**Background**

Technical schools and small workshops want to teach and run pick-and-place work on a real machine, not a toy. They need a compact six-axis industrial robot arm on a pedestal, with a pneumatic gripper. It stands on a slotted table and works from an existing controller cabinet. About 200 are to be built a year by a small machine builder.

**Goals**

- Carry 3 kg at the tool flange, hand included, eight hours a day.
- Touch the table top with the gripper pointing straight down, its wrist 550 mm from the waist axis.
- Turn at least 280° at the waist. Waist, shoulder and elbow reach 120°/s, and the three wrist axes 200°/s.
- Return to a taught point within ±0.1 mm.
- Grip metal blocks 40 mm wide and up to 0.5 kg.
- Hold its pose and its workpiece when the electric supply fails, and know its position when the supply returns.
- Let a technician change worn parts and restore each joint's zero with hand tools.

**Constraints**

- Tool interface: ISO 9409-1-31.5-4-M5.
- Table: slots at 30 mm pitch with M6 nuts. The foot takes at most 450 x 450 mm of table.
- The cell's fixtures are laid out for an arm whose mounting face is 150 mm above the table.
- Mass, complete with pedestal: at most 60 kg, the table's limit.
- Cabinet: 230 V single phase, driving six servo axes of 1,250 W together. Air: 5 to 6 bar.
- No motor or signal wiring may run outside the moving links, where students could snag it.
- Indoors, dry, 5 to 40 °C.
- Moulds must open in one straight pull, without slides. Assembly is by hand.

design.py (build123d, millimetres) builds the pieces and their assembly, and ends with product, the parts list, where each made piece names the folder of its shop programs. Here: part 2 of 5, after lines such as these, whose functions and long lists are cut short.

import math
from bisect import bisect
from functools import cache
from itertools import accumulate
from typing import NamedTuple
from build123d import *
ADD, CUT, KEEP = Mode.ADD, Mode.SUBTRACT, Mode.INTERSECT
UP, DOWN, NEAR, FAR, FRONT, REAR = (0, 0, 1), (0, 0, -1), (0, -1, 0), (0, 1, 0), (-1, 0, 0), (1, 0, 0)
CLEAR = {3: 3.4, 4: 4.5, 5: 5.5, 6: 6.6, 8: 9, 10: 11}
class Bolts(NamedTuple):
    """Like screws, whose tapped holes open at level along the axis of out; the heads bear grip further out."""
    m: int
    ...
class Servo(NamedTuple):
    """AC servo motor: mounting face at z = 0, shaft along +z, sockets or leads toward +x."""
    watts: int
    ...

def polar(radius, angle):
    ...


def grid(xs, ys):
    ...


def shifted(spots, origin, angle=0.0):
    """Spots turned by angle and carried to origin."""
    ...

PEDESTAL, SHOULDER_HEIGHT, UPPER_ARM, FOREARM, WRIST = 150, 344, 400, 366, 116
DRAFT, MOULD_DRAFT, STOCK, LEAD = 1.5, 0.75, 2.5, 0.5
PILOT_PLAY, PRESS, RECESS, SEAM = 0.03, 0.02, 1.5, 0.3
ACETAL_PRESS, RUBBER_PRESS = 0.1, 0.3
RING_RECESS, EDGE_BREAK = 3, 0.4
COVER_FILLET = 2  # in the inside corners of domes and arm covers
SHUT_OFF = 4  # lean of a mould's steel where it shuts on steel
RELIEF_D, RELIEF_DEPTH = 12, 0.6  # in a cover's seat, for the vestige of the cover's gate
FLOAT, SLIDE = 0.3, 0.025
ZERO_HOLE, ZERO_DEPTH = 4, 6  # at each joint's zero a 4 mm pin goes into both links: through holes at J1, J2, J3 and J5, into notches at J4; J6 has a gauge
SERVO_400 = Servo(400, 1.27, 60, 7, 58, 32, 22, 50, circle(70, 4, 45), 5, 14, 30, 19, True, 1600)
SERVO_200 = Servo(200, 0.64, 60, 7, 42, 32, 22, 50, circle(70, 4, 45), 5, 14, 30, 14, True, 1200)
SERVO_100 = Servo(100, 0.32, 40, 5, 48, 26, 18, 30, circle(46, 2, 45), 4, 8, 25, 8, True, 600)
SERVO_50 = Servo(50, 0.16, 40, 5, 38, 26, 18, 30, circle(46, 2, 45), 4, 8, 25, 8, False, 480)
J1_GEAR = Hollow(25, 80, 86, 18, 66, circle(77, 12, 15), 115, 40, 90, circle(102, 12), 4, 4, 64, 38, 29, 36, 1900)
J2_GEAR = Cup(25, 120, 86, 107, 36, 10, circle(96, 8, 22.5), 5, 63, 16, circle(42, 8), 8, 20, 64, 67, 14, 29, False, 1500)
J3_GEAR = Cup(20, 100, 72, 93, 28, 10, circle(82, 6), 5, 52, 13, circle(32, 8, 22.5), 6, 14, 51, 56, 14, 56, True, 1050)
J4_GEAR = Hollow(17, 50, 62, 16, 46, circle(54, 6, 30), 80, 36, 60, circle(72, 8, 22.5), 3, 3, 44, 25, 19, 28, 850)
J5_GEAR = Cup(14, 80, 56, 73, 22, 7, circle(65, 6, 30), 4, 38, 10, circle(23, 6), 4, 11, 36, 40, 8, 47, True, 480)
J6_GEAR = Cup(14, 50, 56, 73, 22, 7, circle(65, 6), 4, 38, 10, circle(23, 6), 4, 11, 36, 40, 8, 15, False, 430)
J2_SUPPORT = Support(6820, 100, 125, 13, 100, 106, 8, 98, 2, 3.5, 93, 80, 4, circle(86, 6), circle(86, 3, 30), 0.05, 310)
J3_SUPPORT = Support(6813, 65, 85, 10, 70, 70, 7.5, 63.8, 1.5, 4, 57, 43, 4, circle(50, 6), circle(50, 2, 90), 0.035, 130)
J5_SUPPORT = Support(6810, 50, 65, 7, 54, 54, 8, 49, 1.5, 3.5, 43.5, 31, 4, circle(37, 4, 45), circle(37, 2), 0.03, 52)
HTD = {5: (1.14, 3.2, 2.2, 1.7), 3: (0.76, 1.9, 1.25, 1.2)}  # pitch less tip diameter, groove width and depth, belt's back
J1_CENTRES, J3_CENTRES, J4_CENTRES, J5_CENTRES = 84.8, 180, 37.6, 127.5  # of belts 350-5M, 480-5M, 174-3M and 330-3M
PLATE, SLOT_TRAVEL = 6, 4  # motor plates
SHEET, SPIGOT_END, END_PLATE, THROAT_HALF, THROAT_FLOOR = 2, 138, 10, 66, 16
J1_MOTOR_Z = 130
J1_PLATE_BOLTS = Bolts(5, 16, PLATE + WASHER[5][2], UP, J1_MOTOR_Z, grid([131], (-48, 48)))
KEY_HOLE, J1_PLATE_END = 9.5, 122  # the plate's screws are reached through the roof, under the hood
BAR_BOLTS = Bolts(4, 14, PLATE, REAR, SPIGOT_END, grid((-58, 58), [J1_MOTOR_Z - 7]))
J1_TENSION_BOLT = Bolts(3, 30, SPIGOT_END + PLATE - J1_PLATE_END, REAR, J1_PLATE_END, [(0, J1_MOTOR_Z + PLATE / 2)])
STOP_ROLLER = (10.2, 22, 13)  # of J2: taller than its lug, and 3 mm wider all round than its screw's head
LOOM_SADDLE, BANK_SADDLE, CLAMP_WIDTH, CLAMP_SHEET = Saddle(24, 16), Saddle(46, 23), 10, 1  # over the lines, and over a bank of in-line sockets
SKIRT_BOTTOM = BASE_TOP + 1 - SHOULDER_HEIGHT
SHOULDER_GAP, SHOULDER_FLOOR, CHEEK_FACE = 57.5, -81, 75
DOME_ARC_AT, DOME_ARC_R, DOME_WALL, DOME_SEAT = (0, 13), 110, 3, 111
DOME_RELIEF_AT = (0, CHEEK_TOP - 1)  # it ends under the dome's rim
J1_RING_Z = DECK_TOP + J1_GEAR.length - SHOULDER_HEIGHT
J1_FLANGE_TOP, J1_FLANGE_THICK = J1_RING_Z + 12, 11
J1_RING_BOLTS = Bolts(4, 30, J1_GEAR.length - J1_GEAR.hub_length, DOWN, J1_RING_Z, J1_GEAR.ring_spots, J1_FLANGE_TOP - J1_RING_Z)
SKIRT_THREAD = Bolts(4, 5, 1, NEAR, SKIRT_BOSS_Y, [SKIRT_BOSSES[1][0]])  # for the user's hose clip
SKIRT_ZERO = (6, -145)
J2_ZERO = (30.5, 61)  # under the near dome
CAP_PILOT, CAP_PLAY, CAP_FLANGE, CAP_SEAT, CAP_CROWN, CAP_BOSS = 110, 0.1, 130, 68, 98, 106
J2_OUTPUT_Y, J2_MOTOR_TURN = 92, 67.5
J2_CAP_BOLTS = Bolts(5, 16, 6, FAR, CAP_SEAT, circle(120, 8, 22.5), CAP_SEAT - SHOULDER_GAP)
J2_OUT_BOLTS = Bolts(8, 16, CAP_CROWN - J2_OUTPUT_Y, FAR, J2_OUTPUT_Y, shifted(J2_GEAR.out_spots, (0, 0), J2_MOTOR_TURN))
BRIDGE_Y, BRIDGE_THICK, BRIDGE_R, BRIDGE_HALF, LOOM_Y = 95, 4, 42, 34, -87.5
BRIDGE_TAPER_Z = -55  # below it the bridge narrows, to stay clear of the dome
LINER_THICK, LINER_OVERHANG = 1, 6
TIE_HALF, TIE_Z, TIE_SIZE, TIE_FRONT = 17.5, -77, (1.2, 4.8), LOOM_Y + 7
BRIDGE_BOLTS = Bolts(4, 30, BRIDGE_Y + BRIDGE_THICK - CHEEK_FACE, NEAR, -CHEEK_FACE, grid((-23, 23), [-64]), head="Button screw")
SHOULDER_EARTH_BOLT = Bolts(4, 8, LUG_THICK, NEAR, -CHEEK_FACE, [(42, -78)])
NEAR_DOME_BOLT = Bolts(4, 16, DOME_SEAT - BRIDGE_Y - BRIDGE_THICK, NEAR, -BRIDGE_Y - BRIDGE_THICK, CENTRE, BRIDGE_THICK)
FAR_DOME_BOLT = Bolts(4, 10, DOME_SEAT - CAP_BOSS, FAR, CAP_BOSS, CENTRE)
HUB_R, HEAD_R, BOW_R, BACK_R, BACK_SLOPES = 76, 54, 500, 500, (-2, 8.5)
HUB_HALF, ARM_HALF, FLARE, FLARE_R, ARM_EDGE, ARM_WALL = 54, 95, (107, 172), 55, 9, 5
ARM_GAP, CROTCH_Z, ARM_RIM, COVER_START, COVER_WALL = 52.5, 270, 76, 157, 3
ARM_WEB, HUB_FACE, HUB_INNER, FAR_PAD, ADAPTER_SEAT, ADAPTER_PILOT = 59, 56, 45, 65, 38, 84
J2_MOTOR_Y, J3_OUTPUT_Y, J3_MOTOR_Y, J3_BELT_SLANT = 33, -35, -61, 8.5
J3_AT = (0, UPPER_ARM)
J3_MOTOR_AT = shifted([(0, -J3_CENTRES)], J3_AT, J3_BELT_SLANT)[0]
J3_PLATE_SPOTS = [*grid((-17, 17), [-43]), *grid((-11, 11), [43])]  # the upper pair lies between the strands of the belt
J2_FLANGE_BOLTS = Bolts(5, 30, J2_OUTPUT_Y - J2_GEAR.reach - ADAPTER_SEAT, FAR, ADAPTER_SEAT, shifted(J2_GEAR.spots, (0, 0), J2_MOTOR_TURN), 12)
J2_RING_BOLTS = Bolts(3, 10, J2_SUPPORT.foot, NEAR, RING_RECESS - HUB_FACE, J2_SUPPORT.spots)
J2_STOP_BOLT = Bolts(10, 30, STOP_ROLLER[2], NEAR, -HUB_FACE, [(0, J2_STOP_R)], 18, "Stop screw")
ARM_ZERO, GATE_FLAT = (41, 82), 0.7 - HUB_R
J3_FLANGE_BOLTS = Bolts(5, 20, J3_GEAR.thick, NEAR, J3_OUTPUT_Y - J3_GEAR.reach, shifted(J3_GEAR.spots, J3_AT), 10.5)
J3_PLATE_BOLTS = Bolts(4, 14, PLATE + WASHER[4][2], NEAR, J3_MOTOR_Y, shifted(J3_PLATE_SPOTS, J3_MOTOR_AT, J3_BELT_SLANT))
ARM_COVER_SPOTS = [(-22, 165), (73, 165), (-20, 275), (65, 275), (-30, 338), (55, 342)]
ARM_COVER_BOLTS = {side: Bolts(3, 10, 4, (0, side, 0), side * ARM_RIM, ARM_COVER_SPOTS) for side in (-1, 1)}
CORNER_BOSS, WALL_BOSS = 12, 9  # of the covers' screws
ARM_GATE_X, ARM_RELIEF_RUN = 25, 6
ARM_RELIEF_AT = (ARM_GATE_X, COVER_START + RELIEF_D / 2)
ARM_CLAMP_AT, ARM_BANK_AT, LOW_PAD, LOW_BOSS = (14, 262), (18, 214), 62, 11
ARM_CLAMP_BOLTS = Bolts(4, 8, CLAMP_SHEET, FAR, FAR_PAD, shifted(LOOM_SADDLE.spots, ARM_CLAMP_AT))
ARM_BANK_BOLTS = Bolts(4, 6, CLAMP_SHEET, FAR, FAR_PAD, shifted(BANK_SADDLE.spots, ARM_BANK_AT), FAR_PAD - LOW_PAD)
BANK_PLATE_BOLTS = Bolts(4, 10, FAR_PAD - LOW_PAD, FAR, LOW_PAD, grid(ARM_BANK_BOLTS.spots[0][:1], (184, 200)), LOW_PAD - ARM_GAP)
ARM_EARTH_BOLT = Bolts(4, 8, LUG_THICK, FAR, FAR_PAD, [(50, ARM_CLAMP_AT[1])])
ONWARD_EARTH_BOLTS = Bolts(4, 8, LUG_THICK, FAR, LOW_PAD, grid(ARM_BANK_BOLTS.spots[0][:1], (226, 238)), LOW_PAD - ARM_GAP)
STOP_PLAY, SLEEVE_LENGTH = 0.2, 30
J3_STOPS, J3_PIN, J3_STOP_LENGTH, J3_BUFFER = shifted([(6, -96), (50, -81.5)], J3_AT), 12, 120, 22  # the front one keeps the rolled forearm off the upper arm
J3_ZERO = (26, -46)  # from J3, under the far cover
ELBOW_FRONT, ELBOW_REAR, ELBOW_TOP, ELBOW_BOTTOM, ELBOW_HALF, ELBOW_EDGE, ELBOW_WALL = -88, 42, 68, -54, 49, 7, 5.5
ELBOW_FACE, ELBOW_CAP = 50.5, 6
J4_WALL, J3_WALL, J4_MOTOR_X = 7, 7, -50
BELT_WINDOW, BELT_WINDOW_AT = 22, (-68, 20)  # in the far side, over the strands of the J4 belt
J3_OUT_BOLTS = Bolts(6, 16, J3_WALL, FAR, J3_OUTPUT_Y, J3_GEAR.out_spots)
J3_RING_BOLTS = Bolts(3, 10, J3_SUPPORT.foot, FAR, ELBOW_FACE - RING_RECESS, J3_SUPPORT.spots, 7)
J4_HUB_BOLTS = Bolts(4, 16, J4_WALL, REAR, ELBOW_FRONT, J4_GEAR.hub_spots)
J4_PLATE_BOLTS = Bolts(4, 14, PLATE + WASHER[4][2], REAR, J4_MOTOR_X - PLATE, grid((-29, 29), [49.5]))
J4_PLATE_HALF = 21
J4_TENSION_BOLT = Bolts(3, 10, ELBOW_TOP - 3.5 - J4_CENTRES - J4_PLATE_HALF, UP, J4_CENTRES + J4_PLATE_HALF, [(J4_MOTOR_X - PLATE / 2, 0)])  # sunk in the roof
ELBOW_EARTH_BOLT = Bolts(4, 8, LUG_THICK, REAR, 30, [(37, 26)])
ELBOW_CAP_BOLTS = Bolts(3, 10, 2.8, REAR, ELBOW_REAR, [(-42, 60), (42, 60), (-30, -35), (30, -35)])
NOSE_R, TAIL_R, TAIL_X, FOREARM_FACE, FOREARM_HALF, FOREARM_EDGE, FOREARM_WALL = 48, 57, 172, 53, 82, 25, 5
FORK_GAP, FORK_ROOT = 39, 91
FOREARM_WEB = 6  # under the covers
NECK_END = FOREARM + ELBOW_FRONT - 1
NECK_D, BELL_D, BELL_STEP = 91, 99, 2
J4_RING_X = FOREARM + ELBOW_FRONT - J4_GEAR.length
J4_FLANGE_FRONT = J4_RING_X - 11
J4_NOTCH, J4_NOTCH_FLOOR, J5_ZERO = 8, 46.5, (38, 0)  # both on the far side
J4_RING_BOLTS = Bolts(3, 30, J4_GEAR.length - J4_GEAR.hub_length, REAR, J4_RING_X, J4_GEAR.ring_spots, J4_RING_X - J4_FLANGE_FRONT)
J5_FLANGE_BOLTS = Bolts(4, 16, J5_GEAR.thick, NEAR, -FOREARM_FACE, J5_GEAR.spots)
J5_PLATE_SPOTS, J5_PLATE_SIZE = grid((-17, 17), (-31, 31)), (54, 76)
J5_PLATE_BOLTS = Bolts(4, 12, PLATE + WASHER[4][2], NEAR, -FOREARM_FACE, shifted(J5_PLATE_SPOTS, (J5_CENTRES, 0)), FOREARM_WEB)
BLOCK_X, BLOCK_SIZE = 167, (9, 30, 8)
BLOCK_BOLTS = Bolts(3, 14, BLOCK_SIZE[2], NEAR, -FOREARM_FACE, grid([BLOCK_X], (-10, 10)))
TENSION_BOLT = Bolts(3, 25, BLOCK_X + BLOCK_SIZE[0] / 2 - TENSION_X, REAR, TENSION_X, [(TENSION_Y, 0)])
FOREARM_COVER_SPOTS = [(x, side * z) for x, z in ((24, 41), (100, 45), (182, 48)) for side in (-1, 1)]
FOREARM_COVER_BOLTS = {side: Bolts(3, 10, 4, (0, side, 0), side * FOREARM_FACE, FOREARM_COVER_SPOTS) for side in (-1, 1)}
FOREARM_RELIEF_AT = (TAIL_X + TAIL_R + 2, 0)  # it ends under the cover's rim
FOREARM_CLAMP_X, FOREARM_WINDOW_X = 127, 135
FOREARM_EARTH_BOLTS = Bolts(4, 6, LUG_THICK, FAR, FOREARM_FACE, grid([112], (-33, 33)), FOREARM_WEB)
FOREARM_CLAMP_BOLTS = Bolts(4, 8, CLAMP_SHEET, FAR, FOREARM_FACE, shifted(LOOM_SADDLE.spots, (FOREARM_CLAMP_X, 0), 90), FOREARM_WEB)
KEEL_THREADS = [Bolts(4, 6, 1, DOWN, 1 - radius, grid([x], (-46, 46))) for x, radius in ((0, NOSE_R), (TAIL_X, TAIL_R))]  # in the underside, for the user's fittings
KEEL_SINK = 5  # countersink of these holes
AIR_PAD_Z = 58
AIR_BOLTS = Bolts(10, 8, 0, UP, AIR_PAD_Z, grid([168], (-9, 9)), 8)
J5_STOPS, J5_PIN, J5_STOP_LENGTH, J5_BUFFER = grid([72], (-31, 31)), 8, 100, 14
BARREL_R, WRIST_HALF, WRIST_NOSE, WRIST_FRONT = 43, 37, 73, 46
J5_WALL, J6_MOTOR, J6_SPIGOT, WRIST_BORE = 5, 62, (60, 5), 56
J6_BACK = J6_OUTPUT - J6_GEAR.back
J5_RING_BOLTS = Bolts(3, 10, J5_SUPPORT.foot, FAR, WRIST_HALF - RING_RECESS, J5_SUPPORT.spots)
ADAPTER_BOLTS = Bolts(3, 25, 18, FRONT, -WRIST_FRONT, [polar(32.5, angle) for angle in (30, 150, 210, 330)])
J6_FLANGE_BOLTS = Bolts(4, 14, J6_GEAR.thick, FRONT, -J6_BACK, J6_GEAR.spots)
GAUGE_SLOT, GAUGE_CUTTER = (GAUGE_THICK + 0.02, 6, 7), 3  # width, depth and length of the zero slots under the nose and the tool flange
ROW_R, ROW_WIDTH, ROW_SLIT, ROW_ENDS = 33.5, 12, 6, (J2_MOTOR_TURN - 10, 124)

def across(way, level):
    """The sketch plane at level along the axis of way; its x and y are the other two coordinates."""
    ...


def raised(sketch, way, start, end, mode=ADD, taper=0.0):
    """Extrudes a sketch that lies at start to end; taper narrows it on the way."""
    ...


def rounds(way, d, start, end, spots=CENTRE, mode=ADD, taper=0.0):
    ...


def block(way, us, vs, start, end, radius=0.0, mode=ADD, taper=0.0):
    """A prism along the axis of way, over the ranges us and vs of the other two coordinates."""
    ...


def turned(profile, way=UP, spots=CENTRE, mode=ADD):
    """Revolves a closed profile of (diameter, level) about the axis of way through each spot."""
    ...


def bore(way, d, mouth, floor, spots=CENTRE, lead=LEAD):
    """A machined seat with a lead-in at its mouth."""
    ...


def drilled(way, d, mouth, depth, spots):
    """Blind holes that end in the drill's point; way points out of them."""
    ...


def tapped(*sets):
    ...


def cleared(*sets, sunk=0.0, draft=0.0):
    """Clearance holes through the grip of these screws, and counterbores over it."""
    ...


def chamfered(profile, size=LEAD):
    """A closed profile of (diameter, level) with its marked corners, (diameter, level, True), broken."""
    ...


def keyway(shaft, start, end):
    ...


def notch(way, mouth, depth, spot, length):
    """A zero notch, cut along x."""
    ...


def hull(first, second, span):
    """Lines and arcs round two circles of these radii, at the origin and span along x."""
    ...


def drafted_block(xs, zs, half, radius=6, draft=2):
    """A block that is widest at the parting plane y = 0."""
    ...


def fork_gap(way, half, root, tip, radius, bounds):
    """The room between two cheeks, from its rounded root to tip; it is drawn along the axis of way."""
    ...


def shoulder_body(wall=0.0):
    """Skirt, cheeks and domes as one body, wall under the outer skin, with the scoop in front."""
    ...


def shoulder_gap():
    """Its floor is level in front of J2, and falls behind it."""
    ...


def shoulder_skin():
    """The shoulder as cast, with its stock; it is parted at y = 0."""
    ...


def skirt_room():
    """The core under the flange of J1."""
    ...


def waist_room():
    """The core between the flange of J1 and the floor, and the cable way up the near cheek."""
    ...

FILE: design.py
def make_shoulder():
    bearing_seat = J2_SUPPORT.collar_length - J2_RING_BOLTS.level
    with BuildPart() as part:
        add(shoulder_skin())
        for core in (shoulder_gap(), skirt_room(), waist_room()):
            add(core, mode=CUT)
        block(UP, (-130, 130), (-130, 130), -170, SKIRT_BOTTOM, mode=CUT)
        for side in (-1, 1):
            rounds(FAR, 2 * DOME_ARC_R, side * 125, side * CHEEK_FACE, [DOME_ARC_AT], CUT)
            rounds(FAR, RELIEF_D, side * CHEEK_FACE, side * (CHEEK_FACE - RELIEF_DEPTH), [DOME_RELIEF_AT], CUT)
        # J1
        rounds(UP, J1_GEAR.ring + 12, J1_RING_Z - STOCK, J1_RING_Z, mode=CUT)
        bore(UP, J1_GEAR.ring_pilot + PILOT_PLAY, J1_RING_Z, J1_RING_Z + J1_GEAR.spigot + 2.2)
        bore(UP, J1_SLEEVE_HEAD, J1_RING_Z + J1_GEAR.spigot + 2.2, J1_FLANGE_TOP)
        # J2
        bore(FAR, J2_SUPPORT.outside - J2_SUPPORT.press, -CHEEK_FACE, -bearing_seat)
        rounds(FAR, J2_SUPPORT.outside - 10, -bearing_seat, -SHOULDER_GAP, mode=CUT)
        rounds(FAR, CAP_FLANGE + 1, CHEEK_FACE, CAP_SEAT, mode=CUT)
        bore(FAR, CAP_PILOT, CAP_SEAT, SHOULDER_GAP)
        tapped(J1_RING_BOLTS, J2_CAP_BOLTS, BRIDGE_BOLTS, SHOULDER_EARTH_BOLT, SKIRT_THREAD)
        rounds(FAR, ZERO_HOLE, -110, -95, [SKIRT_ZERO], CUT)
        rounds(FAR, ZERO_HOLE, -CHEEK_FACE, -SHOULDER_GAP, [J2_ZERO], CUT)
    return part.part


DOME_BOLTS = {-1: NEAR_DOME_BOLT, 1: FAR_DOME_BOLT}


@cache
def dome_skin(side):
    """A shoulder cover, before it is hollowed: it lies on the cheek and is drawn down by one screw in its middle."""
    with BuildPart() as part:
        add(shoulder_body())
        rounds(FAR, 2 * (DOME_ARC_R - SEAM), side * CHEEK_FACE, side * 125, [DOME_ARC_AT], KEEP, MOULD_DRAFT)
        cleared(DOME_BOLTS[side], sunk=10, draft=MOULD_DRAFT)
    return part.part


@cache
def dome_notch():
    """Where the loom enters the near dome"""
    with BuildPart() as part:
        block(FAR, (-20, 20), (-100, -85), 1 - CHEEK_FACE, -96, taper=SHUT_OFF)
    return part.part


@cache
def dome_room(side):
    """A shoulder cover's hollow, round the boss of its screw."""
    with BuildPart() as part:
        add(shoulder_body(DOME_WALL))
        rounds(FAR, 2 * (DOME_ARC_R - DOME_WALL), side * (CHEEK_FACE - 1), side * 125, [DOME_ARC_AT], KEEP, MOULD_DRAFT)
        rounds(FAR, 14, side * 125, DOME_BOLTS[side].level, mode=CUT, taper=DRAFT)
        fillet([edge for edge in part.edges().filter_by(GeomType.BSPLINE) if abs(edge.center().Y) > CHEEK_FACE], COVER_FILLET)
    return part.part


def make_near_dome():
    with BuildPart() as part:
        add(dome_skin(-1))
        add(dome_room(-1), mode=CUT)
        add(dome_notch(), mode=CUT)
    return part.part


def make_far_dome():
    with BuildPart() as part:
        add(dome_skin(1))
        add(dome_room(1), mode=CUT)
    return part.part


BRIDGE_SIDE = [(TIE_HALF + 6.5, TIE_Z - 8.5), (BRIDGE_HALF, BRIDGE_TAPER_Z), (BRIDGE_HALF, 0)]
LINER_SIDE = [(TIE_HALF, TIE_Z + CLAMP_WIDTH / 2), (TIE_HALF, BRIDGE_TAPER_Z), (BRIDGE_HALF + LINER_OVERHANG, BRIDGE_TAPER_Z), (BRIDGE_HALF + LINER_OVERHANG, 0)]


def make_bridge():
    """Holds the loom against the near cheek, keeps its loop flat and takes the dome's screw"""
    with BuildPart() as part:
        with BuildSketch() as plan:
            Polygon(*BRIDGE_SIDE, *[(-x, z) for x, z in BRIDGE_SIDE[::-1]], align=None)
            fillet(plan.vertices(), 5)
            Circle(BRIDGE_R)
            with Locations(*grid((-TIE_HALF - 0.5, TIE_HALF + 0.5), [TIE_Z])):
                SlotOverall(9, BRIDGE_THICK, 90, mode=CUT)
        extrude(amount=BRIDGE_THICK)
        rounds(UP, CLEAR[BRIDGE_BOLTS.m], 0, BRIDGE_THICK, BRIDGE_BOLTS.spots, CUT)
        rounds(UP, NEAR_DOME_BOLT.m, 0, BRIDGE_THICK, mode=CUT)
    return part.part


def make_bridge_liner():
    """Greased slide sheet on the bridge's inner face; it overhangs the cut edge, so that the loom meets no steel"""
    with BuildPart() as part:
        with BuildSketch() as plan:
            Polygon(*LINER_SIDE, *[(-x, z) for x, z in LINER_SIDE[::-1]], align=None)
            fillet(plan.vertices(), 5)
            Circle(BRIDGE_R + LINER_OVERHANG)
            Circle(CLEAR[NEAR_DOME_BOLT.m] / 2, mode=CUT)
        extrude(amount=LINER_THICK)
    return part.part


# Turned pieces have an outer and an inner profile of (diameter, z), both rising in z

def turning(outer, inner):
    turned(chamfered([*outer, *inner[::-1]]))


CAP_OUTER = [(CAP_PILOT - CAP_PLAY, CAP_SEAT - 5, True), (CAP_PILOT - CAP_PLAY, CAP_SEAT), (CAP_FLANGE, CAP_SEAT, True),
             (CAP_FLANGE, CAP_SEAT + J2_CAP_BOLTS.grip, True), (100, CAP_SEAT + J2_CAP_BOLTS.grip), (100, CAP_CROWN - 4), (92, CAP_CROWN),
             (16, CAP_CROWN), (16, CAP_BOSS, True)]
CAP_INNER = [(J2_GEAR.body + 4, CAP_SEAT - 5, True), (J2_GEAR.body + 4, J2_OUTPUT_Y - RECESS), (J2_GEAR.output + PILOT_PLAY, J2_OUTPUT_Y - RECESS, True),
             (J2_GEAR.output + PILOT_PLAY, J2_OUTPUT_Y), (0, J2_OUTPUT_Y), (0, CAP_BOSS)]
CAP_THREAD = FAR_DOME_BOLT._replace(out=UP)


def make_j2_output_cap():
    """Ties the output of the J2 reducer to the far cheek"""
    with BuildPart() as part:
        turning(CAP_OUTER, CAP_INNER)
        cleared(J2_CAP_BOLTS._replace(out=UP), J2_OUT_BOLTS._replace(out=UP))
        tapped(CAP_THREAD)
    return part.part


# Motor adapters: z = 0 is the motor's face; the shaft seal and the O-ring keep the grease in
J2_SEAL, J6_SEAL = (14, 24, 6), (8, 16, 5)
CORD, GROOVE_WIDTH, GROOVE_DEPTH = 1.5, 2.1, 1.15
J2_O_RING, J6_O_RING, NOSE_O_RING = 76, 44, 57
J2_ADAPTER_SEAT, J2_ADAPTER_END = ADAPTER_SEAT - J2_MOTOR_Y, J2_OUTPUT_Y - J2_GEAR.back - J2_MOTOR_Y
J6_ADAPTER_SEAT, J6_ADAPTER_END = WRIST_FRONT - J6_MOTOR, J6_BACK - J6_MOTOR


def adapter_bore(motor, seal, gear, end):
    return [(motor.pilot + PILOT_PLAY, 0, True), (motor.pilot + PILOT_PLAY, 3), (seal[1], 3, True), (seal[1], 3 + seal[2]),
            (seal[1] - 4, 3 + seal[2]), (seal[1] - 4, end - 2), (gear.pilot + PILOT_PLAY, end - 2), (gear.pilot + PILOT_PLAY, end, True)]


def face_groove(o_ring, level):
    turned([(o_ring, level), (o_ring, level - GROOVE_DEPTH), (o_ring + 2 * GROOVE_WIDTH, level - GROOVE_DEPTH), (o_ring + 2 * GROOVE_WIDTH, level)], mode=CUT)


def motor_bolts(motor, grip):
    """The screws that hold a motor on a plate so thick, in the motor's coordinates."""
    return Bolts(motor.m, {4: 10, 5: 12}[motor.m], motor.flange, DOWN, 0, motor.spots, grip)


J2_ADAPTER_OUTER = [(ADAPTER_PILOT - PILOT_PLAY, 0, True), (ADAPTER_PILOT - PILOT_PLAY, J2_ADAPTER_SEAT), (J2_GEAR.flange, J2_ADAPTER_SEAT, True),
                    (J2_GEAR.flange, J2_ADAPTER_END, True)]
J2_ADAPTER_INNER = adapter_bore(SERVO_400, J2_SEAL, J2_GEAR, J2_ADAPTER_END)


def make_j2_motor_adapter():
    with BuildPart() as part:
        turning(J2_ADAPTER_OUTER, J2_ADAPTER_INNER)
        face_groove(J2_O_RING, J2_ADAPTER_END)
        rounds(UP, CLEAR[J2_GEAR.m], 0, J2_ADAPTER_END, J2_GEAR.spots, CUT)
        tapped(motor_bolts(SERVO_400, 0))
    return part.part


NOSE_START = J6_ADAPTER_SEAT - J6_SPIGOT[1]
NOSE_GROOVE = (J6_SPIGOT[0] - 2 * GROOVE_DEPTH, NOSE_START + 1.6)
J6_ADAPTER_OUTER = [(J6_SPIGOT[0] - PILOT_PLAY, NOSE_START, True), (J6_SPIGOT[0] - PILOT_PLAY, J6_ADAPTER_SEAT), (WRIST_NOSE, J6_ADAPTER_SEAT, True),
                    (WRIST_NOSE, J6_ADAPTER_END, True)]
J6_ADAPTER_INNER = [(54, NOSE_START, True), (54, 0), *adapter_bore(SERVO_50, J6_SEAL, J6_GEAR, J6_ADAPTER_END)]
NOSE_HOLES = ADAPTER_BOLTS._replace(out=UP, level=J6_ADAPTER_SEAT)
NOSE_THREADS = J6_FLANGE_BOLTS._replace(out=UP, level=J6_ADAPTER_END)


def gauge_slot(d, end):
    """A zero slot of J6, in the underside of a rim."""
    width, depth, length = GAUGE_SLOT
    block(UP, (-width / 2, width / 2), (d / 2 - depth, d / 2 + depth), end - length, end, GAUGE_CUTTER / 2, CUT)


def make_j6_adapter():
    """The wrist's nose."""
    with BuildPart() as part:
        turning(J6_ADAPTER_OUTER, J6_ADAPTER_INNER)
        root, start = NOSE_GROOVE
        turned([(root, start), (J6_SPIGOT[0], start), (J6_SPIGOT[0], start + 2), (root, start + 2)], mode=CUT)
        face_groove(J6_O_RING, J6_ADAPTER_END)
        cleared(NOSE_HOLES, sunk=20)
        tapped(NOSE_THREADS, motor_bolts(SERVO_50, 0))
        gauge_slot(WRIST_NOSE, J6_ADAPTER_END)
    return part.part


def ring_profiles(support):
    seat, pilot, collar = support.bore - SLIDE, support.pilot - PILOT_PLAY, support.collar - PILOT_PLAY
    outer = [(pilot, 0, True), *[(pilot, RING_RECESS + 0.5), (collar, RING_RECESS + 0.5)] * (collar > pilot),
             (collar, support.collar_length - FLOAT), (seat, support.collar_length - FLOAT), (seat, support.length, True)]
    steps = [(support.opening, support.foot, True), (support.inside, support.foot)] if support.inside > support.opening else []
    return outer, [(support.opening, 0, True), *steps, (support.inside, support.length, True)]


def connecting_ring(support):
    """Hollow trunnion for the second bearing, with the groove of a snap ring; the cables pass through it"""
    start, end = support.groove_levels
    with BuildPart() as part:
        turning(*ring_profiles(support))
        turned([(support.groove, start), (support.collar, start), (support.collar, end), (support.groove, end)], mode=CUT)
        rounds(UP, CLEAR[3], 0, support.foot, support.spots, CUT)
        tapped(support.sleeve_bolts)
    return part.part


def make_j2_ring():
    return connecting_ring(J2_SUPPORT)


def make_j3_ring():
    return connecting_ring(J3_SUPPORT)


def make_j5_ring():
    return connecting_ring(J5_SUPPORT)


def sleeve_profiles(gear, flange, bore_d, head, mouth=0, nose=0):
    """In the reducer's coordinates: the sleeve's head is pressed into a flange so thick, and the reducer shuts its collar in. A nose runs on to a mouth for the loom's wrap."""
    tube, start, collar, face = gear.bore - 1, -gear.shaft_end - 2, gear.length + gear.spigot + 0.2, gear.length + flange
    seat, end = head + ACETAL_PRESS, face + nose
    outer = [(tube, start, True), (tube, collar), (head + 7, collar), (head + 7, collar + 2), (seat, collar + 2), (seat, face, True)]
    if not nose:
        return outer, [(bore_d, start, True), (bore_d, end, True)]
    return [*outer, (head - 1.5, face), (head - 1.5, end, True)], [(bore_d, start, True), (bore_d, end - MOUTH_DEPTH - 1), (mouth, end - MOUTH_DEPTH), (mouth, end, True)]


J1_SLEEVE_HEAD, J4_SLEEVE_HEAD, J4_NOSE, MOUTH_DEPTH = 28, 24, 36, 8
J1_SLEEVE = sleeve_profiles(J1_GEAR, J1_FLANGE_TOP - J1_RING_Z, 25, J1_SLEEVE_HEAD)
J4_SLEEVE = sleeve_profiles(J4_GEAR, J4_RING_X - J4_FLANGE_FRONT, 15.5, J4_SLEEVE_HEAD, 18, J4_NOSE)
LINER_PLAY, HEAD_POCKET = 0.6, (9, 3.5)  # acetal outgrows the steel ring of J2 by 0.4 in 40 K; the pockets clear the ring's screws


def liner_profiles(support, start, floor, bore_d, mouth):
    """In the ring's coordinates: a cup that stands on the ring's foot and covers its rim; its floor lies from start to floor."""
    seat, rim, end = support.inside - LINER_PLAY, support.length + SEAM, support.length + 1.5
    nose = [(support.opening - 4, start, True), (support.opening - 4, support.foot)] * (start < support.foot)
    skirt = [(support.opening, support.foot, True), (support.opening, start)] * (start > support.foot)
    outer = [*nose, (seat, support.foot, True), (seat, rim), (support.bore - 1, rim), (support.bore - 1, end)]
    return outer, [*skirt, (bore_d, start, True), (bore_d, floor), *mouth, (support.inside - 5, end)]


J2_FLOOR, J3_FLOOR, J5_FLOOR = (9, 17), (-5, 5), (1, 9)
J2_SLEEVE = liner_profiles(J2_SUPPORT, *J2_FLOOR, 48, [(J2_SUPPORT.inside - 8, J2_FLOOR[1])])
J3_SLEEVE, J5_SLEEVE = liner_profiles(J3_SUPPORT, *J3_FLOOR, 26, [(42, 14)]), liner_profiles(J5_SUPPORT, *J5_FLOOR, 22, [])


def liner(support, profiles):
    """Screwed to the foot of its ring, with the heads sunk out of the loom's reach."""
    turning(*profiles)
    rounds(UP, HEAD_POCKET[0], support.foot, support.foot + HEAD_POCKET[1], support.spots, CUT)
    cleared(support.sleeve_bolts)
    rounds(UP, HEAD_POCKET[0], support.foot + support.sleeve_bolts.grip, profiles[0][-1][1], support.sleeve_spots, CUT)


def row_window(width, z):
    """The window in which the loom lies side by side, clear of the motor."""
    start, end = ROW_ENDS
    with BuildSketch(Plane.XY.offset(z), mode=Mode.PRIVATE) as plan:
        SlotArc(CenterArc((0, 0), ROW_R, start, end - start, mode=Mode.PRIVATE), width)
    return plan.sketch


def make_j2_sleeve():
    """Turns with the upper arm and holds the loom, so that nothing slides on the motor or on the ring; the plugged lines go in by the slit"""
    with BuildPart() as part:
        liner(J2_SUPPORT, J2_SLEEVE)
        raised(row_window(ROW_WIDTH, J2_FLOOR[0]), UP, *J2_FLOOR, CUT)
        block(UP, (-ROW_SLIT / 2, ROW_SLIT / 2), (ROW_R, J2_SUPPORT.bore), 0, J2_SLEEVE[0][-1][1], mode=CUT)
    return part.part


def make_j3_sleeve():
    """Holds the loom on the elbow's side of J3"""
    with BuildPart() as part:
        liner(J3_SUPPORT, J3_SLEEVE)
    return part.part


def make_j5_sleeve():
    """Holds the leads on the wrist's side of J5"""
    with BuildPart() as part:
        liner(J5_SUPPORT, J5_SLEEVE)
    return part.part


def make_j1_sleeve():
    """Keeps the cables off the reducer's fast hollow shaft"""
    with BuildPart() as part:
        turning(*J1_SLEEVE)
    return part.part


def make_j4_sleeve():
    with BuildPart() as part:
        turning(*J4_SLEEVE)
    return part.part


# Belt drives

def pulley(spec):
    """Catalogue pulley; the round tips of its HTD teeth are left off"""
    half, back, (_, width, depth, _) = spec.half, -spec.half - spec.hub_length, HTD[spec.pitch]
    with BuildPart() as part:
        with BuildSketch():
            Circle(spec.tip / 2)
            with PolarLocations(spec.tip / 2, spec.teeth):
                SlotOverall(2 * depth, width, mode=CUT)
        extrude(amount=half, both=True)
        for side in (-1, 1) * spec.flanged:
            rounds(UP, spec.tip + 5, side * (half - 1), side * half)
        rounds(UP, spec.hub, back, -half)
        bore(UP, spec.bore + 0.02, back, half)
        keyway(spec.bore, back, half)
        rounds(REAR, spec.set_m, 0, spec.tip, [(0, spec.set_level)], CUT)
    return part.part


def belt(driven, driver, span):
    """The back of a toothed belt, from the driven pulley at the origin to the motor's along x; teeth left off"""
    back = HTD[driven.pitch][3]
    with BuildPart() as part:
        extrude(hull(driven.tip / 2 + back, driver.tip / 2 + back, span), driven.belt / 2, both=True)
        extrude(hull(driven.tip / 2, driver.tip / 2, span), driven.belt, both=True, mode=CUT)
    return part.part


class MotorPlate(NamedTuple):
    """In the motor's coordinates: outline, slots and their angle."""
    motor: Servo
    outline: list
    slots: list
    m: int
    slot_angle: int


# The plate of J1 is a drawer on four tabs. Slid forward, it drops between the ledges and out of its belt; then it comes out through the throat with its motor
J1_PLATE_HALF = [(52, -30), (75, -36), (75, -55), (87, -55), (87, -36), (123, -36), (123, -55), (139, -55), (139, -40), (J1_PLATE_END, -26)]
J1_PLATE = MotorPlate(SERVO_400, shifted([*J1_PLATE_HALF, *[(x, -y) for x, y in J1_PLATE_HALF[::-1]]], (-J1_CENTRES, 0)),
                      shifted(J1_PLATE_BOLTS.spots, (-J1_CENTRES, 0)), 5, 0)
J3_PLATE = MotorPlate(SERVO_200, [(-25, -53), (25, -53), (33, -30), (33, 30), (25, 53), (-25, 53), (-33, 30), (-33, -30)], J3_PLATE_SPOTS, 4, 90)
J4_PLATE_SIDE = [(-J4_PLATE_HALF, -J4_PLATE_HALF), (-19.5, -35), (-4.5, -35), (-4.5, -J4_PLATE_HALF), (J4_PLATE_HALF, -J4_PLATE_HALF)]
J4_PLATE = MotorPlate(SERVO_100, [*J4_PLATE_SIDE, *[(x, -y) for x, y in J4_PLATE_SIDE[::-1]]], [(J4_CENTRES - z, y) for y, z in J4_PLATE_BOLTS.spots], 4, 0)
J5_PLATE = MotorPlate(SERVO_100, [(x * J5_PLATE_SIZE[0] / 2, y * J5_PLATE_SIZE[1] / 2) for x, y in ((-1, -1), (1, -1), (1, 1), (-1, 1))], J5_PLATE_SPOTS, 4, 0)
TENSION_THREAD = TENSION_BOLT._replace(level=J5_PLATE_SIZE[0] / 2, spots=[(0, PLATE / 2)])

J1_TENSION_THREAD = J1_TENSION_BOLT._replace(level=J1_PLATE_END - J1_CENTRES, spots=TENSION_THREAD.spots)
J4_TENSION_THREAD = J4_TENSION_BOLT._replace(out=FRONT, level=-J4_PLATE_HALF, spots=TENSION_THREAD.spots, wall=J4_PLATE_HALF - SERVO_100.pilot / 2)


def motor_plate(spec):
    """The motor's seat; it slides in its slots to tension the belt"""
    with BuildSketch() as plan:
        Polygon(*spec.outline, align=None)
        fillet(plan.vertices(), 3)
        with Locations(*spec.slots):
            SlotCenterToCenter(SLOT_TRAVEL, CLEAR[spec.m], spec.slot_angle, mode=CUT)
    extrude(plan.sketch, PLATE, dir=UP)
    bore(UP, spec.motor.pilot + PILOT_PLAY, 0, PLATE)
    tapped(motor_bolts(spec.motor, PLATE))


def make_j1_motor_plate():
    with BuildPart() as part:
        motor_plate(J1_PLATE)
        tapped(J1_TENSION_THREAD)
    return part.part


def make_j3_motor_plate():
    with BuildPart() as part:
        motor_plate(J3_PLATE)
    return part.part


def make_j4_motor_plate():
    with BuildPart() as part:
        motor_plate(J4_PLATE)
        tapped(J4_TENSION_THREAD)
    return part.part


def make_j5_motor_plate():
    with BuildPart() as part:
        motor_plate(J5_PLATE)
        tapped(TENSION_THREAD)
    return part.part


def make_tension_block():
    """In the forearm's coordinates"""
    length, width, height = BLOCK_SIZE
    with BuildPart() as part:
        block(FAR, (BLOCK_X - length / 2, BLOCK_X + length / 2), (-width / 2, width / 2), -FOREARM_FACE, -FOREARM_FACE - height)
        cleared(BLOCK_BOLTS, TENSION_BOLT)
    return part.part


BAR_HALF = [(65, J1_MOTOR_Z - 15), (65, J1_MOTOR_Z - 1), (20, J1_MOTOR_Z - 1), (6, J1_MOTOR_Z + 10)]


def make_tension_bar():
    """Lies across the ledges, and its screw draws the plate of J1 back; in the base's coordinates"""
    with BuildPart() as part:
        with BuildSketch(across(REAR, SPIGOT_END)) as plan:
            Polygon(*BAR_HALF, *[(-y, z) for y, z in BAR_HALF[::-1]], align=None)
            fillet(plan.vertices(), 3)
        extrude(amount=PLATE)
        cleared(BAR_BOLTS, J1_TENSION_BOLT)
    return part.part


def saddle(spec):
    t, half, top = CLAMP_SHEET, (spec.inside + CLAMP_SHEET) / 2, spec.height + CLAMP_SHEET / 2
    with BuildPart() as part:
        with BuildSketch(Plane.XZ):
            with BuildLine():
                FilletPolyline((-spec.reach, t / 2), (-half, t / 2), (-half, top), (half, top), (half, t / 2), (spec.reach, t / 2), radius=1.5 * t)
            trace(line_width=t)
        extrude(amount=CLAMP_WIDTH / 2, both=True)
        rounds(UP, CLEAR[4], 0, t, spec.spots, CUT)
    return part.part


def make_cable_clamp():
    """Saddle over the loom"""
    return saddle(LOOM_SADDLE)


def make_socket_clamp():
    """Saddle over a bank of in-line sockets"""
    return saddle(BANK_SADDLE)


def make_socket_plate():
    """Reaches over the upper arm's far window and carries its bank of sockets; in the arm's coordinates"""
    (left, bottom), (right, top), edge = BANK_PLATE_BOLTS.spots[0], ARM_BANK_BOLTS.spots[1], 6
    with BuildPart() as part:
        with BuildSketch(across(FAR, LOW_PAD)) as plan:
            Polygon((left - edge, bottom - edge), (left + edge, bottom - edge), (left + edge, top - edge), (right + edge, top - edge), (right + edge, top + edge),
                    (left - edge, top + edge), align=None)
            fillet(plan.vertices(), 3)
        raised(plan.sketch, FAR, LOW_PAD, FAR_PAD)
        cleared(BANK_PLATE_BOLTS)
        tapped(ARM_BANK_BOLTS)
    return part.part


# Upper arm

def arm_outline(inset, y=0.0):
    """The side view: hub and head, a hollow bow in front and a round back."""
    hub, head, bow, top = HUB_R - inset, HEAD_R - inset, BOW_R + inset, Vector(*J3_AT)
    rise = ((hub + bow) ** 2 - (head + bow) ** 2 + UPPER_ARM ** 2) / (2 * UPPER_ARM)
    centre = Vector(-math.sqrt((hub + bow) ** 2 - rise ** 2), rise)
    front = centre * (hub / (hub + bow)), top + (centre - top) * (head / (head + bow))
    back = Vector(polar(hub, BACK_SLOPES[0])), top + Vector(polar(head, BACK_SLOPES[1]))
    crown = Axis(back[0], polar(1, 90 + BACK_SLOPES[0])).intersect(Axis(back[1], polar(1, 90 + BACK_SLOPES[1])))
    with BuildSketch() as plan:
        with BuildLine():
            ThreePointArc(back[0], (0, -hub), front[0])
            ThreePointArc(front[0], centre + Vector(bow, 0), front[1])
            ThreePointArc(front[1], top + Vector(0, head), back[1])
            FilletPolyline(back[1], Vector(crown), back[0], radius=BACK_R - inset)
        make_face()
    return across(FAR, y) * plan.sketch


@cache
def arm_body(wall=0.0):
    """The upper arm with its covers, wall under the outer skin: narrow at the hub, wide at the fork."""
    narrow, wide = [(wall - half, z + 0.3 * wall) for half, z in zip((HUB_HALF, ARM_HALF), FLARE)]
    low, high = -HUB_R - 10, UPPER_ARM + HEAD_R + 10
    with BuildPart() as part:
        raised(arm_outline(wall), FAR, 0, -ARM_HALF - 5, taper=DRAFT)
        with BuildSketch(Plane.YZ):
            with BuildLine():
                FilletPolyline((narrow[0], low), narrow, wide, (wide[0], high), radius=FLARE_R)
                Polyline((wide[0], high), (0, high), (0, low), (narrow[0], low))
            make_face()
        extrude(amount=150, both=True, mode=KEEP)
        fillet([edge for edge in part.edges() if edge.bounding_box().max.Y < -40], ARM_EDGE - wall)
        mirror(about=Plane.XZ)
    return part.part


@cache
def arm_gap():
    return fork_gap(REAR, ARM_GAP, CROTCH_Z, UPPER_ARM + HEAD_R + 25, 18, ((-80, 100), (CROTCH_Z - 20, UPPER_ARM + HEAD_R + 25)))


FAR_SEATS, LOW_SEATS = ARM_CLAMP_BOLTS.spots + ARM_EARTH_BOLT.spots, BANK_PLATE_BOLTS.spots + ONWARD_EARTH_BOLTS.spots


def side_pocket(side):
    """The room under a cover, with the bosses of its screws."""
    start = side * (ARM_RIM + STOCK)
    with BuildPart(mode=Mode.PRIVATE) as part:
        raised(arm_outline(ARM_WALL + 1, start), FAR, start, side * ARM_WEB, taper=2)
        block(FAR, (-100, 100), (COVER_START + ARM_WALL, 500), start, side * ARM_WEB, mode=KEEP, taper=3)
        rounds(FAR, CORNER_BOSS, side * ARM_WEB, start, ARM_COVER_SPOTS[:2], CUT, 3)
        rounds(FAR, WALL_BOSS, side * ARM_WEB, start, ARM_COVER_SPOTS[2:], CUT, DRAFT)
    return part.part


@cache
def arm_skin():
    """The upper arm as cast, with its stock; it is parted at y = 0."""
    flange_seat = J3_FLANGE_BOLTS.level
    with BuildPart() as part:
        add(arm_body())
        for side in (-1, 1):
            block(FAR, (-100, 120), (COVER_START + 1.5, 500), side * 100, side * (ARM_RIM + STOCK), mode=CUT, taper=3)
            add(side_pocket(side), mode=CUT)
        # Pads of J3, of its motor, of the cable clamp, of the socket plate and of the earth lugs
        rounds(FAR, J3_GEAR.flange + 6, 1 - ARM_WEB, flange_seat - STOCK, [J3_AT], taper=5)
        rounds(FAR, J3_GEAR.flange + 6, ARM_WEB - 1, FAR_PAD + STOCK, [J3_AT], taper=5)
        rounds(FAR, 20, 1 - ARM_WEB, J3_MOTOR_Y - 2, J3_PLATE_BOLTS.spots, taper=10)
        rounds(FAR, 15, ARM_WEB - 1, FAR_PAD + 2, FAR_SEATS, taper=5)
        rounds(FAR, LOW_BOSS, ARM_WEB - 1, LOW_PAD + 2, LOW_SEATS, taper=5)
        rounds(FAR, J3_GEAR.body - 4, -70, 1 - ARM_GAP, [J3_AT], CUT, 3)
        rounds(FAR, J3_SUPPORT.collar + 1, 70, ARM_GAP - 1, [J3_AT], CUT, 3)
        # Hub
        rounds(FAR, J2_SUPPORT.collar + 14, 2 - HUB_HALF, -HUB_FACE - 2, taper=10)
        rounds(FAR, STOP_ROLLER[1] + 2, 2 - HUB_HALF, -HUB_FACE - 2, J2_STOP_BOLT.spots, taper=10)
        rounds(FAR, 126, HUB_HALF + 1, ADAPTER_SEAT + STOCK, mode=CUT, taper=5)
    return part.part


@cache
def arm_windows():
    """Openings of the upper arm's core, which run on as its prints."""
    with BuildPart() as part:
        rounds(FAR, J2_SUPPORT.opening - 4, 5 - HUB_INNER, -HUB_FACE - 22, taper=2)
        rounds(FAR, ADAPTER_PILOT - 4, 20, HUB_HALF + 12, taper=2)
        with BuildSketch(across(FAR, 5 - ARM_GAP), mode=Mode.PRIVATE) as window:
            with Locations(Location(J3_MOTOR_AT, J3_BELT_SLANT), Location(shifted([(7, 0)], J3_MOTOR_AT, J3_BELT_SLANT)[0], J3_BELT_SLANT)):
                RectangleRounded(68, 68, 6)
        raised(window.sketch, FAR, 5 - ARM_GAP, -ARM_RIM - 10, taper=2)
        block(FAR, (-6, 68), (COVER_START + 11, 250), ARM_GAP - 5, ARM_RIM + 10, 12, taper=2)
    return part.part


@cache
def arm_room():
    """The upper arm's core."""
    with BuildPart() as part:
        add(arm_body(ARM_WALL))
        block(UP, (-150, 150), (-150, 150), CROTCH_Z - ARM_WALL, 500, mode=CUT)
        for side in (-1, 1):
            block(FAR, (-150, 150), (COVER_START - 2, 500), side * ARM_GAP, side * 100, mode=CUT)
        rounds(FAR, 2 * HUB_R - 6, ADAPTER_SEAT - J2_FLANGE_BOLTS.wall, 60, mode=CUT)
        rounds(FAR, J2_SUPPORT.collar + 4, -HUB_INNER, -60, mode=CUT)
        rounds(FAR, STOP_ROLLER[1] + 2, J2_STOP_BOLT.wall - HUB_FACE, -60, J2_STOP_BOLT.spots, CUT)
        rounds(FAR, 12, -46, -60, J3_PLATE_BOLTS.spots, CUT)
        add(arm_windows())
    return part.part


def make_upper_arm():
    flange_seat, bearing_seat = J3_FLANGE_BOLTS.level, J3_RING_BOLTS.level + J3_SUPPORT.collar_length
    with BuildPart() as part:
        add(arm_skin())
        for core in (arm_gap(), arm_room()):
            add(core, mode=CUT)
        for side in (-1, 1):
            block(FAR, (-100, 120), (COVER_START, 500), side * 100, side * ARM_RIM, mode=CUT)
            with BuildSketch(across(FAR, side * ARM_RIM)) as relief:
                with Locations(ARM_RELIEF_AT):
                    SlotCenterToCenter(ARM_RELIEF_RUN, RELIEF_D)
            raised(relief.sketch, FAR, side * ARM_RIM, side * (ARM_RIM - RELIEF_DEPTH), CUT)
        # Flat where the gate is cut off
        block(UP, (-20, 20), (-40, 40), GATE_FLAT, -HUB_R - 1, mode=CUT)
        # J2
        rounds(FAR, J2_SUPPORT.collar + 16, -HUB_FACE - 3, -HUB_FACE, mode=CUT)
        rounds(FAR, STOP_ROLLER[1] + 3, -HUB_FACE - 3, -HUB_FACE, J2_STOP_BOLT.spots, CUT)
        bore(FAR, J2_SUPPORT.pilot, -HUB_FACE, J2_RING_BOLTS.level)
        bore(FAR, J2_SUPPORT.opening, J2_RING_BOLTS.level, -HUB_INNER)
        rounds(FAR, J2_GEAR.flange + 3, HUB_HALF, ADAPTER_SEAT, mode=CUT)
        bore(FAR, ADAPTER_PILOT, ADAPTER_SEAT, ADAPTER_SEAT - J2_FLANGE_BOLTS.wall)
        # J3
        rounds(FAR, J3_GEAR.flange + 1, -ARM_RIM, flange_seat, [J3_AT], CUT)
        bore(FAR, J3_GEAR.body + PILOT_PLAY, flange_seat, -ARM_GAP, [J3_AT])
        rounds(FAR, 20, -ARM_RIM, J3_MOTOR_Y, J3_PLATE_BOLTS.spots, CUT)
        rounds(FAR, J3_GEAR.flange + 1, ARM_RIM, FAR_PAD, [J3_AT], CUT)
        bore(FAR, J3_SUPPORT.outside - J3_SUPPORT.press, FAR_PAD, bearing_seat, [J3_AT])
        rounds(FAR, J3_SUPPORT.outside - 8, bearing_seat, ARM_GAP, [J3_AT], CUT)
        rounds(FAR, 16, ARM_RIM, FAR_PAD, FAR_SEATS, CUT)
        rounds(FAR, LOW_BOSS + 2, ARM_RIM, LOW_PAD, LOW_SEATS, CUT)
        rounds(FAR, J3_PIN - PRESS, 0, ARM_WEB, J3_STOPS, CUT)
        rounds(FAR, J3_PIN + STOP_PLAY, 0, -ARM_WEB, J3_STOPS, CUT)
        tapped(J2_FLANGE_BOLTS, J2_RING_BOLTS, J2_STOP_BOLT, J3_FLANGE_BOLTS, J3_PLATE_BOLTS, *ARM_COVER_BOLTS.values())
        tapped(ARM_CLAMP_BOLTS, ARM_EARTH_BOLT, BANK_PLATE_BOLTS, ONWARD_EARTH_BOLTS)
        rounds(FAR, ZERO_HOLE, -HUB_HALF - 1, -HUB_INNER, [ARM_ZERO, J2_ZERO], CUT)
        rounds(FAR, ZERO_HOLE, ARM_GAP, FAR_PAD, shifted([J3_ZERO], J3_AT), CUT)
    return part.part


def make_near_arm_cover():
    with BuildPart(mode=Mode.PRIVATE) as room:
        add(arm_body(COVER_WALL))
        block(FAR, (-100, 120), (COVER_START + COVER_WALL, 500), 1 - ARM_RIM, -100, mode=KEEP, taper=DRAFT)
        rounds(FAR, 11.5, -100, 1 - ARM_RIM, ARM_COVER_SPOTS, CUT, MOULD_DRAFT)
        end_wall = room.faces().filter_by(lambda face: face.normal_at().Z < -0.99).sort_by(SortBy.AREA)[-1]
        fillet(end_wall.edges().sort_by(Axis.Y)[0], COVER_FILLET)
    with BuildPart() as part:
        add(arm_body())
        block(FAR, (-100, 120), (COVER_START + SEAM, 500), -ARM_RIM, -100, mode=KEEP, taper=MOULD_DRAFT)
        add(room.part, mode=CUT)
        cleared(ARM_COVER_BOLTS[-1], sunk=20, draft=MOULD_DRAFT)
    return part.part


def make_far_arm_cover():
    with BuildPart() as part:
        add(make_near_arm_cover())
        mirror(about=Plane.XZ, mode=Mode.REPLACE)
    return part.part


# Elbow

def elbow_section(inset, x):
    """Round below, and square above where the motor of J4 lies."""
    half, top, centre = ELBOW_HALF - inset, ELBOW_TOP - inset, ELBOW_BOTTOM + ELBOW_HALF
    eaves = top - half * math.tan(math.radians(DRAFT))
    with BuildSketch(across(REAR, x)) as plan:
        with BuildLine():
            ThreePointArc((-half, centre), (0, centre - half), (half, centre))
            Polyline((half, centre), (half, eaves), (0, top), (-half, eaves), (-half, centre))
        make_face()
        fillet([v for v in plan.vertices() if abs(v.Y - eaves) < 0.01], max(ELBOW_EDGE - inset, 3))
    return plan.sketch


@cache
def elbow_skin():
    """The elbow as cast, with its stock; it is parted at y = 0."""
    with BuildPart() as part:
        raised(elbow_section(0, ELBOW_FRONT - 5), REAR, ELBOW_FRONT - 5, ELBOW_REAR + 5)
        for side in (-1, 1):
            rounds(FAR, 93, 0, side * (ELBOW_FACE + 2), taper=DRAFT)
        with BuildSketch(across(FAR, 0), mode=Mode.PRIVATE) as pad:
            SlotCenterPoint([0.75 * v for v in J3_ZERO], J3_ZERO, 15)
        raised(pad.sketch, FAR, 0, ELBOW_FACE + 2, taper=DRAFT)
        add(drafted_block((ELBOW_FRONT - 3, ELBOW_REAR + 3), (-80, 90), 60, draft=1), mode=KEEP)
        rounds(FAR, J3_GEAR.body - 3, -55, J3_OUTPUT_Y - 4, mode=CUT, taper=3)
    return part.part


@cache
def elbow_room():
    """The elbow's core."""
    front = ELBOW_FRONT + J4_WALL
    with BuildPart() as part:
        raised(elbow_section(ELBOW_WALL, front - 1), REAR, front - 1, ELBOW_REAR + 4)
        rounds(REAR, J4_GEAR.hub + 6, front - 1, front + 2, mode=CUT, taper=20)
        rounds(FAR, 82, -60, J3_OUTPUT_Y + J3_WALL - 1, mode=CUT)
        rounds(FAR, J3_SUPPORT.opening - 0.5, -40, J3_OUTPUT_Y + J3_WALL + 1.5, mode=CUT)
        rounds(REAR, 12, front - 1, J4_PLATE_BOLTS.level + 2, J4_PLATE_BOLTS.spots, CUT)
        rounds(REAR, 10, ELBOW_REAR - 16, ELBOW_REAR + 4, ELBOW_CAP_BOLTS.spots, CUT)
        rounds(FAR, J3_SUPPORT.collar - 8, J3_RING_BOLTS.level - J3_RING_BOLTS.wall, ELBOW_FACE, mode=CUT)
        y, z = ELBOW_EARTH_BOLT.spots[0]
        block(REAR, (y - 5, ELBOW_HALF), (z - 5, z + 5), ELBOW_EARTH_BOLT.level - 13, ELBOW_EARTH_BOLT.level + 2, 3, CUT)
        rounds(REAR, J4_GEAR.hub_pilot - 2 * STOCK, front + 3, ELBOW_FRONT - 22)
        rounds(FAR, J3_SUPPORT.opening - 4, 20, ELBOW_FACE + 18, taper=2)
    return part.part


def make_elbow():
    with BuildPart() as part:
        add(elbow_skin())
        add(elbow_room(), mode=CUT)
        block(FAR, (ELBOW_FRONT, ELBOW_REAR), (-80, 90), -ELBOW_FACE, ELBOW_FACE, mode=KEEP)
        # J3
        rounds(FAR, J3_GEAR.body + 1, -ELBOW_FACE, J3_OUTPUT_Y - RECESS, mode=CUT)
        bore(FAR, J3_GEAR.output + PILOT_PLAY, J3_OUTPUT_Y - RECESS, J3_OUTPUT_Y)
        bore(FAR, J3_SUPPORT.pilot, ELBOW_FACE, J3_RING_BOLTS.level)
        bore(FAR, J3_SUPPORT.opening, J3_RING_BOLTS.level, J3_OUTPUT_Y + J3_WALL)
        # J4
        bore(REAR, J4_GEAR.hub_pilot + PILOT_PLAY, ELBOW_FRONT, ELBOW_FRONT + J4_WALL)
        rounds(REAR, J4_GEAR.hub + 1, ELBOW_FRONT + J4_WALL, ELBOW_FRONT + J4_WALL + 3, mode=CUT)
        rounds(REAR, 13, J4_PLATE_BOLTS.level, J4_PLATE_BOLTS.level + 3, J4_PLATE_BOLTS.spots, CUT)
        bore(FAR, BELT_WINDOW, ELBOW_HALF, ELBOW_HALF - ELBOW_WALL - 1, [BELT_WINDOW_AT])
        rounds(REAR, 12, ELBOW_EARTH_BOLT.level, ELBOW_EARTH_BOLT.level + 3, ELBOW_EARTH_BOLT.spots, CUT)
        cleared(J3_OUT_BOLTS, J4_HUB_BOLTS)
        cleared(J4_TENSION_BOLT, sunk=4)
        tapped(J3_RING_BOLTS, J4_PLATE_BOLTS, ELBOW_CAP_BOLTS, ELBOW_EARTH_BOLT)
        drilled(FAR, ZERO_HOLE, ELBOW_FACE, ZERO_DEPTH, [J3_ZERO])
        notch(FAR, ELBOW_FACE, ELBOW_FACE - J4_NOTCH_FLOOR, (ELBOW_FRONT, 0), J4_NOTCH)
    return part.part


def make_elbow_cap():
    with BuildPart(mode=Mode.PRIVATE) as room:
        raised(elbow_section(ELBOW_WALL, ELBOW_REAR), REAR, ELBOW_REAR, ELBOW_REAR + ELBOW_CAP - COVER_WALL)
        rounds(REAR, 11, ELBOW_REAR, ELBOW_REAR + ELBOW_CAP, ELBOW_CAP_BOLTS.spots, CUT)
    with BuildPart() as part:
        raised(elbow_section(0, ELBOW_REAR), REAR, ELBOW_REAR, ELBOW_REAR + ELBOW_CAP)
        fillet(part.faces().sort_by(Axis.X)[-1].edges(), 2.5)
        add(room.part, mode=CUT)
        cleared(ELBOW_CAP_BOLTS, sunk=4)
    return part.part


# Forearm

@cache
def forearm_body(wall=0.0):
    """The forearm with its covers, wall under the outer skin."""
    with BuildPart() as part:
        raised(Plane.XZ * hull(NOSE_R - wall, TAIL_R - wall, TAIL_X), FAR, 0, wall - FOREARM_HALF, taper=DRAFT)
        fillet(part.faces().sort_by(Axis.Y)[0].edges(), FOREARM_EDGE - wall)
        mirror(about=Plane.XZ)
    return part.part


@cache
def forearm_gap():
    return fork_gap(UP, FORK_GAP, FORK_ROOT, -NOSE_R - 22, 10, ((-NOSE_R - 22, FORK_ROOT + 20), (-75, 75)))


@cache
def forearm_skin():
    """The forearm as cast, with its stock; it is parted at y = 0."""
    with BuildPart() as part:
        add(forearm_body())
        block(FAR, (-100, 300), (-100, 100), -FOREARM_FACE - 2, FOREARM_FACE + 2, mode=KEEP)
        # The neck swells into the body, and steps up to the bell over the reducer of J4
        with BuildSketch():
            with BuildLine():
                waist = Spline((TAIL_X + 16, 51.5), (TAIL_X + 45, NECK_D / 2 + 1), (J4_RING_X, NECK_D / 2))
                Polyline(waist @ 1, waist @ 1 + (BELL_STEP, BELL_STEP), (NECK_END + 4, BELL_D / 2 + 0.5), (NECK_END + 4, 0), (TAIL_X + 16, 0), waist @ 0)
            make_face()
        revolve(axis=Axis.X)
        add(drafted_block((-100, NECK_END + 3), (-100, 100), 60, draft=1), mode=KEEP)
        x = AIR_BOLTS.spots[0][0]
        add(drafted_block((x - 13, x + 13), (50, AIR_PAD_Z + 2.5), 22, 4, 3))
        rounds(FAR, J5_GEAR.body - 4, -56, 1 - FORK_GAP, mode=CUT, taper=3)
        rounds(FAR, J5_SUPPORT.collar - 1, 56, FORK_GAP - 1, mode=CUT, taper=3)
    return part.part


@cache
def forearm_windows():
    """Openings of the forearm's core, which run on as its prints."""
    with BuildPart() as part:
        block(FAR, (J5_CENTRES - 24.5, J5_CENTRES + 33), (-23.5, 23.5), -40, -FOREARM_FACE - 18, 4, taper=2)
        block(FAR, (FOREARM_WINDOW_X, TAIL_X + 33), (-30, 30), 40, FOREARM_FACE + 18, 14, taper=2)
    return part.part


@cache
def forearm_room():
    """The forearm's core."""
    inner = FOREARM_FACE - FOREARM_WEB
    with BuildPart() as part:
        add(forearm_body(FOREARM_WALL))
        block(FAR, (FORK_ROOT + FOREARM_WALL, 300), (-100, 100), -inner, inner, mode=KEEP)
        rounds(REAR, NECK_D - 2 * FOREARM_WALL - 1, TAIL_X, J4_FLANGE_FRONT)
        for side in (-1, 1):
            rounds(FAR, 10, side * inner, side * (inner - 6), FOREARM_COVER_SPOTS[2:], CUT)
        rounds(UP, 9, -TAIL_R, 13 - TAIL_R, KEEL_THREADS[1].spots, CUT)
        add(forearm_windows())
    return part.part


@cache
def bell_room():
    """The core in the bell."""
    with BuildPart() as part:
        rounds(REAR, J4_GEAR.ring + 1 - 2 * STOCK, J4_RING_X + STOCK, NECK_END + 45)
    return part.part


def make_forearm():
    bearing_seat, collar = J5_RING_BOLTS.level + J5_SUPPORT.collar_length, J4_RING_X - J4_GEAR.spigot - 2.2
    with BuildPart() as part:
        add(forearm_skin())
        for core in (forearm_gap(), forearm_room(), bell_room()):
            add(core, mode=CUT)
        block(FAR, (-100, NECK_END), (-100, AIR_PAD_Z), -FOREARM_FACE, FOREARM_FACE, mode=KEEP)
        for side in (-1, 1):
            rounds(FAR, RELIEF_D, side * FOREARM_FACE, side * (FOREARM_FACE - RELIEF_DEPTH), [FOREARM_RELIEF_AT], CUT)
        # J4
        bore(REAR, J4_GEAR.ring + 1, NECK_END, J4_RING_X)
        bore(REAR, J4_GEAR.ring_pilot + PILOT_PLAY, J4_RING_X, collar)
        bore(REAR, J4_SLEEVE_HEAD, collar, J4_FLANGE_FRONT)
        # J5
        bore(FAR, J5_GEAR.body + PILOT_PLAY, -FOREARM_FACE, -FORK_GAP)
        bore(FAR, J5_SUPPORT.outside - J5_SUPPORT.press, FOREARM_FACE, bearing_seat)
        rounds(FAR, J5_SUPPORT.outside - 6, bearing_seat, FORK_GAP, mode=CUT)
        rounds(FAR, J5_PIN - PRESS, 0, FOREARM_FACE, J5_STOPS, CUT)
        rounds(FAR, J5_PIN + STOP_PLAY, 0, -FOREARM_FACE, J5_STOPS, CUT)
        tapped(J4_RING_BOLTS, J5_FLANGE_BOLTS, J5_PLATE_BOLTS, BLOCK_BOLTS, FOREARM_CLAMP_BOLTS, FOREARM_EARTH_BOLTS, AIR_BOLTS, *FOREARM_COVER_BOLTS.values(), *KEEL_THREADS)
        for bolts in KEEL_THREADS:
            turned([(0, bolts.level), (KEEL_SINK, bolts.level), (0, bolts.level + KEEL_SINK / 2)], DOWN, bolts.spots, CUT)
        rounds(FAR, ZERO_HOLE, FORK_GAP, FOREARM_FACE, [J5_ZERO], CUT)
        notch(FAR, FOREARM_FACE, FOREARM_FACE - J4_NOTCH_FLOOR, (NECK_END, 0), J4_NOTCH)
    return part.part


def make_forearm_cover():
    with BuildPart(mode=Mode.PRIVATE) as room:
        add(forearm_body(COVER_WALL))
        rounds(FAR, 11.5, -FOREARM_HALF, 1 - FOREARM_FACE, FOREARM_COVER_SPOTS, CUT, MOULD_DRAFT)
    with BuildPart() as part:
        add(forearm_body())
        block(FAR, (-100, 300), (-100, 100), -FOREARM_FACE, -100, mode=KEEP)
        add(room.part, mode=CUT)
        cleared(FOREARM_COVER_BOLTS[-1], sunk=30, draft=MOULD_DRAFT)
    return part.part
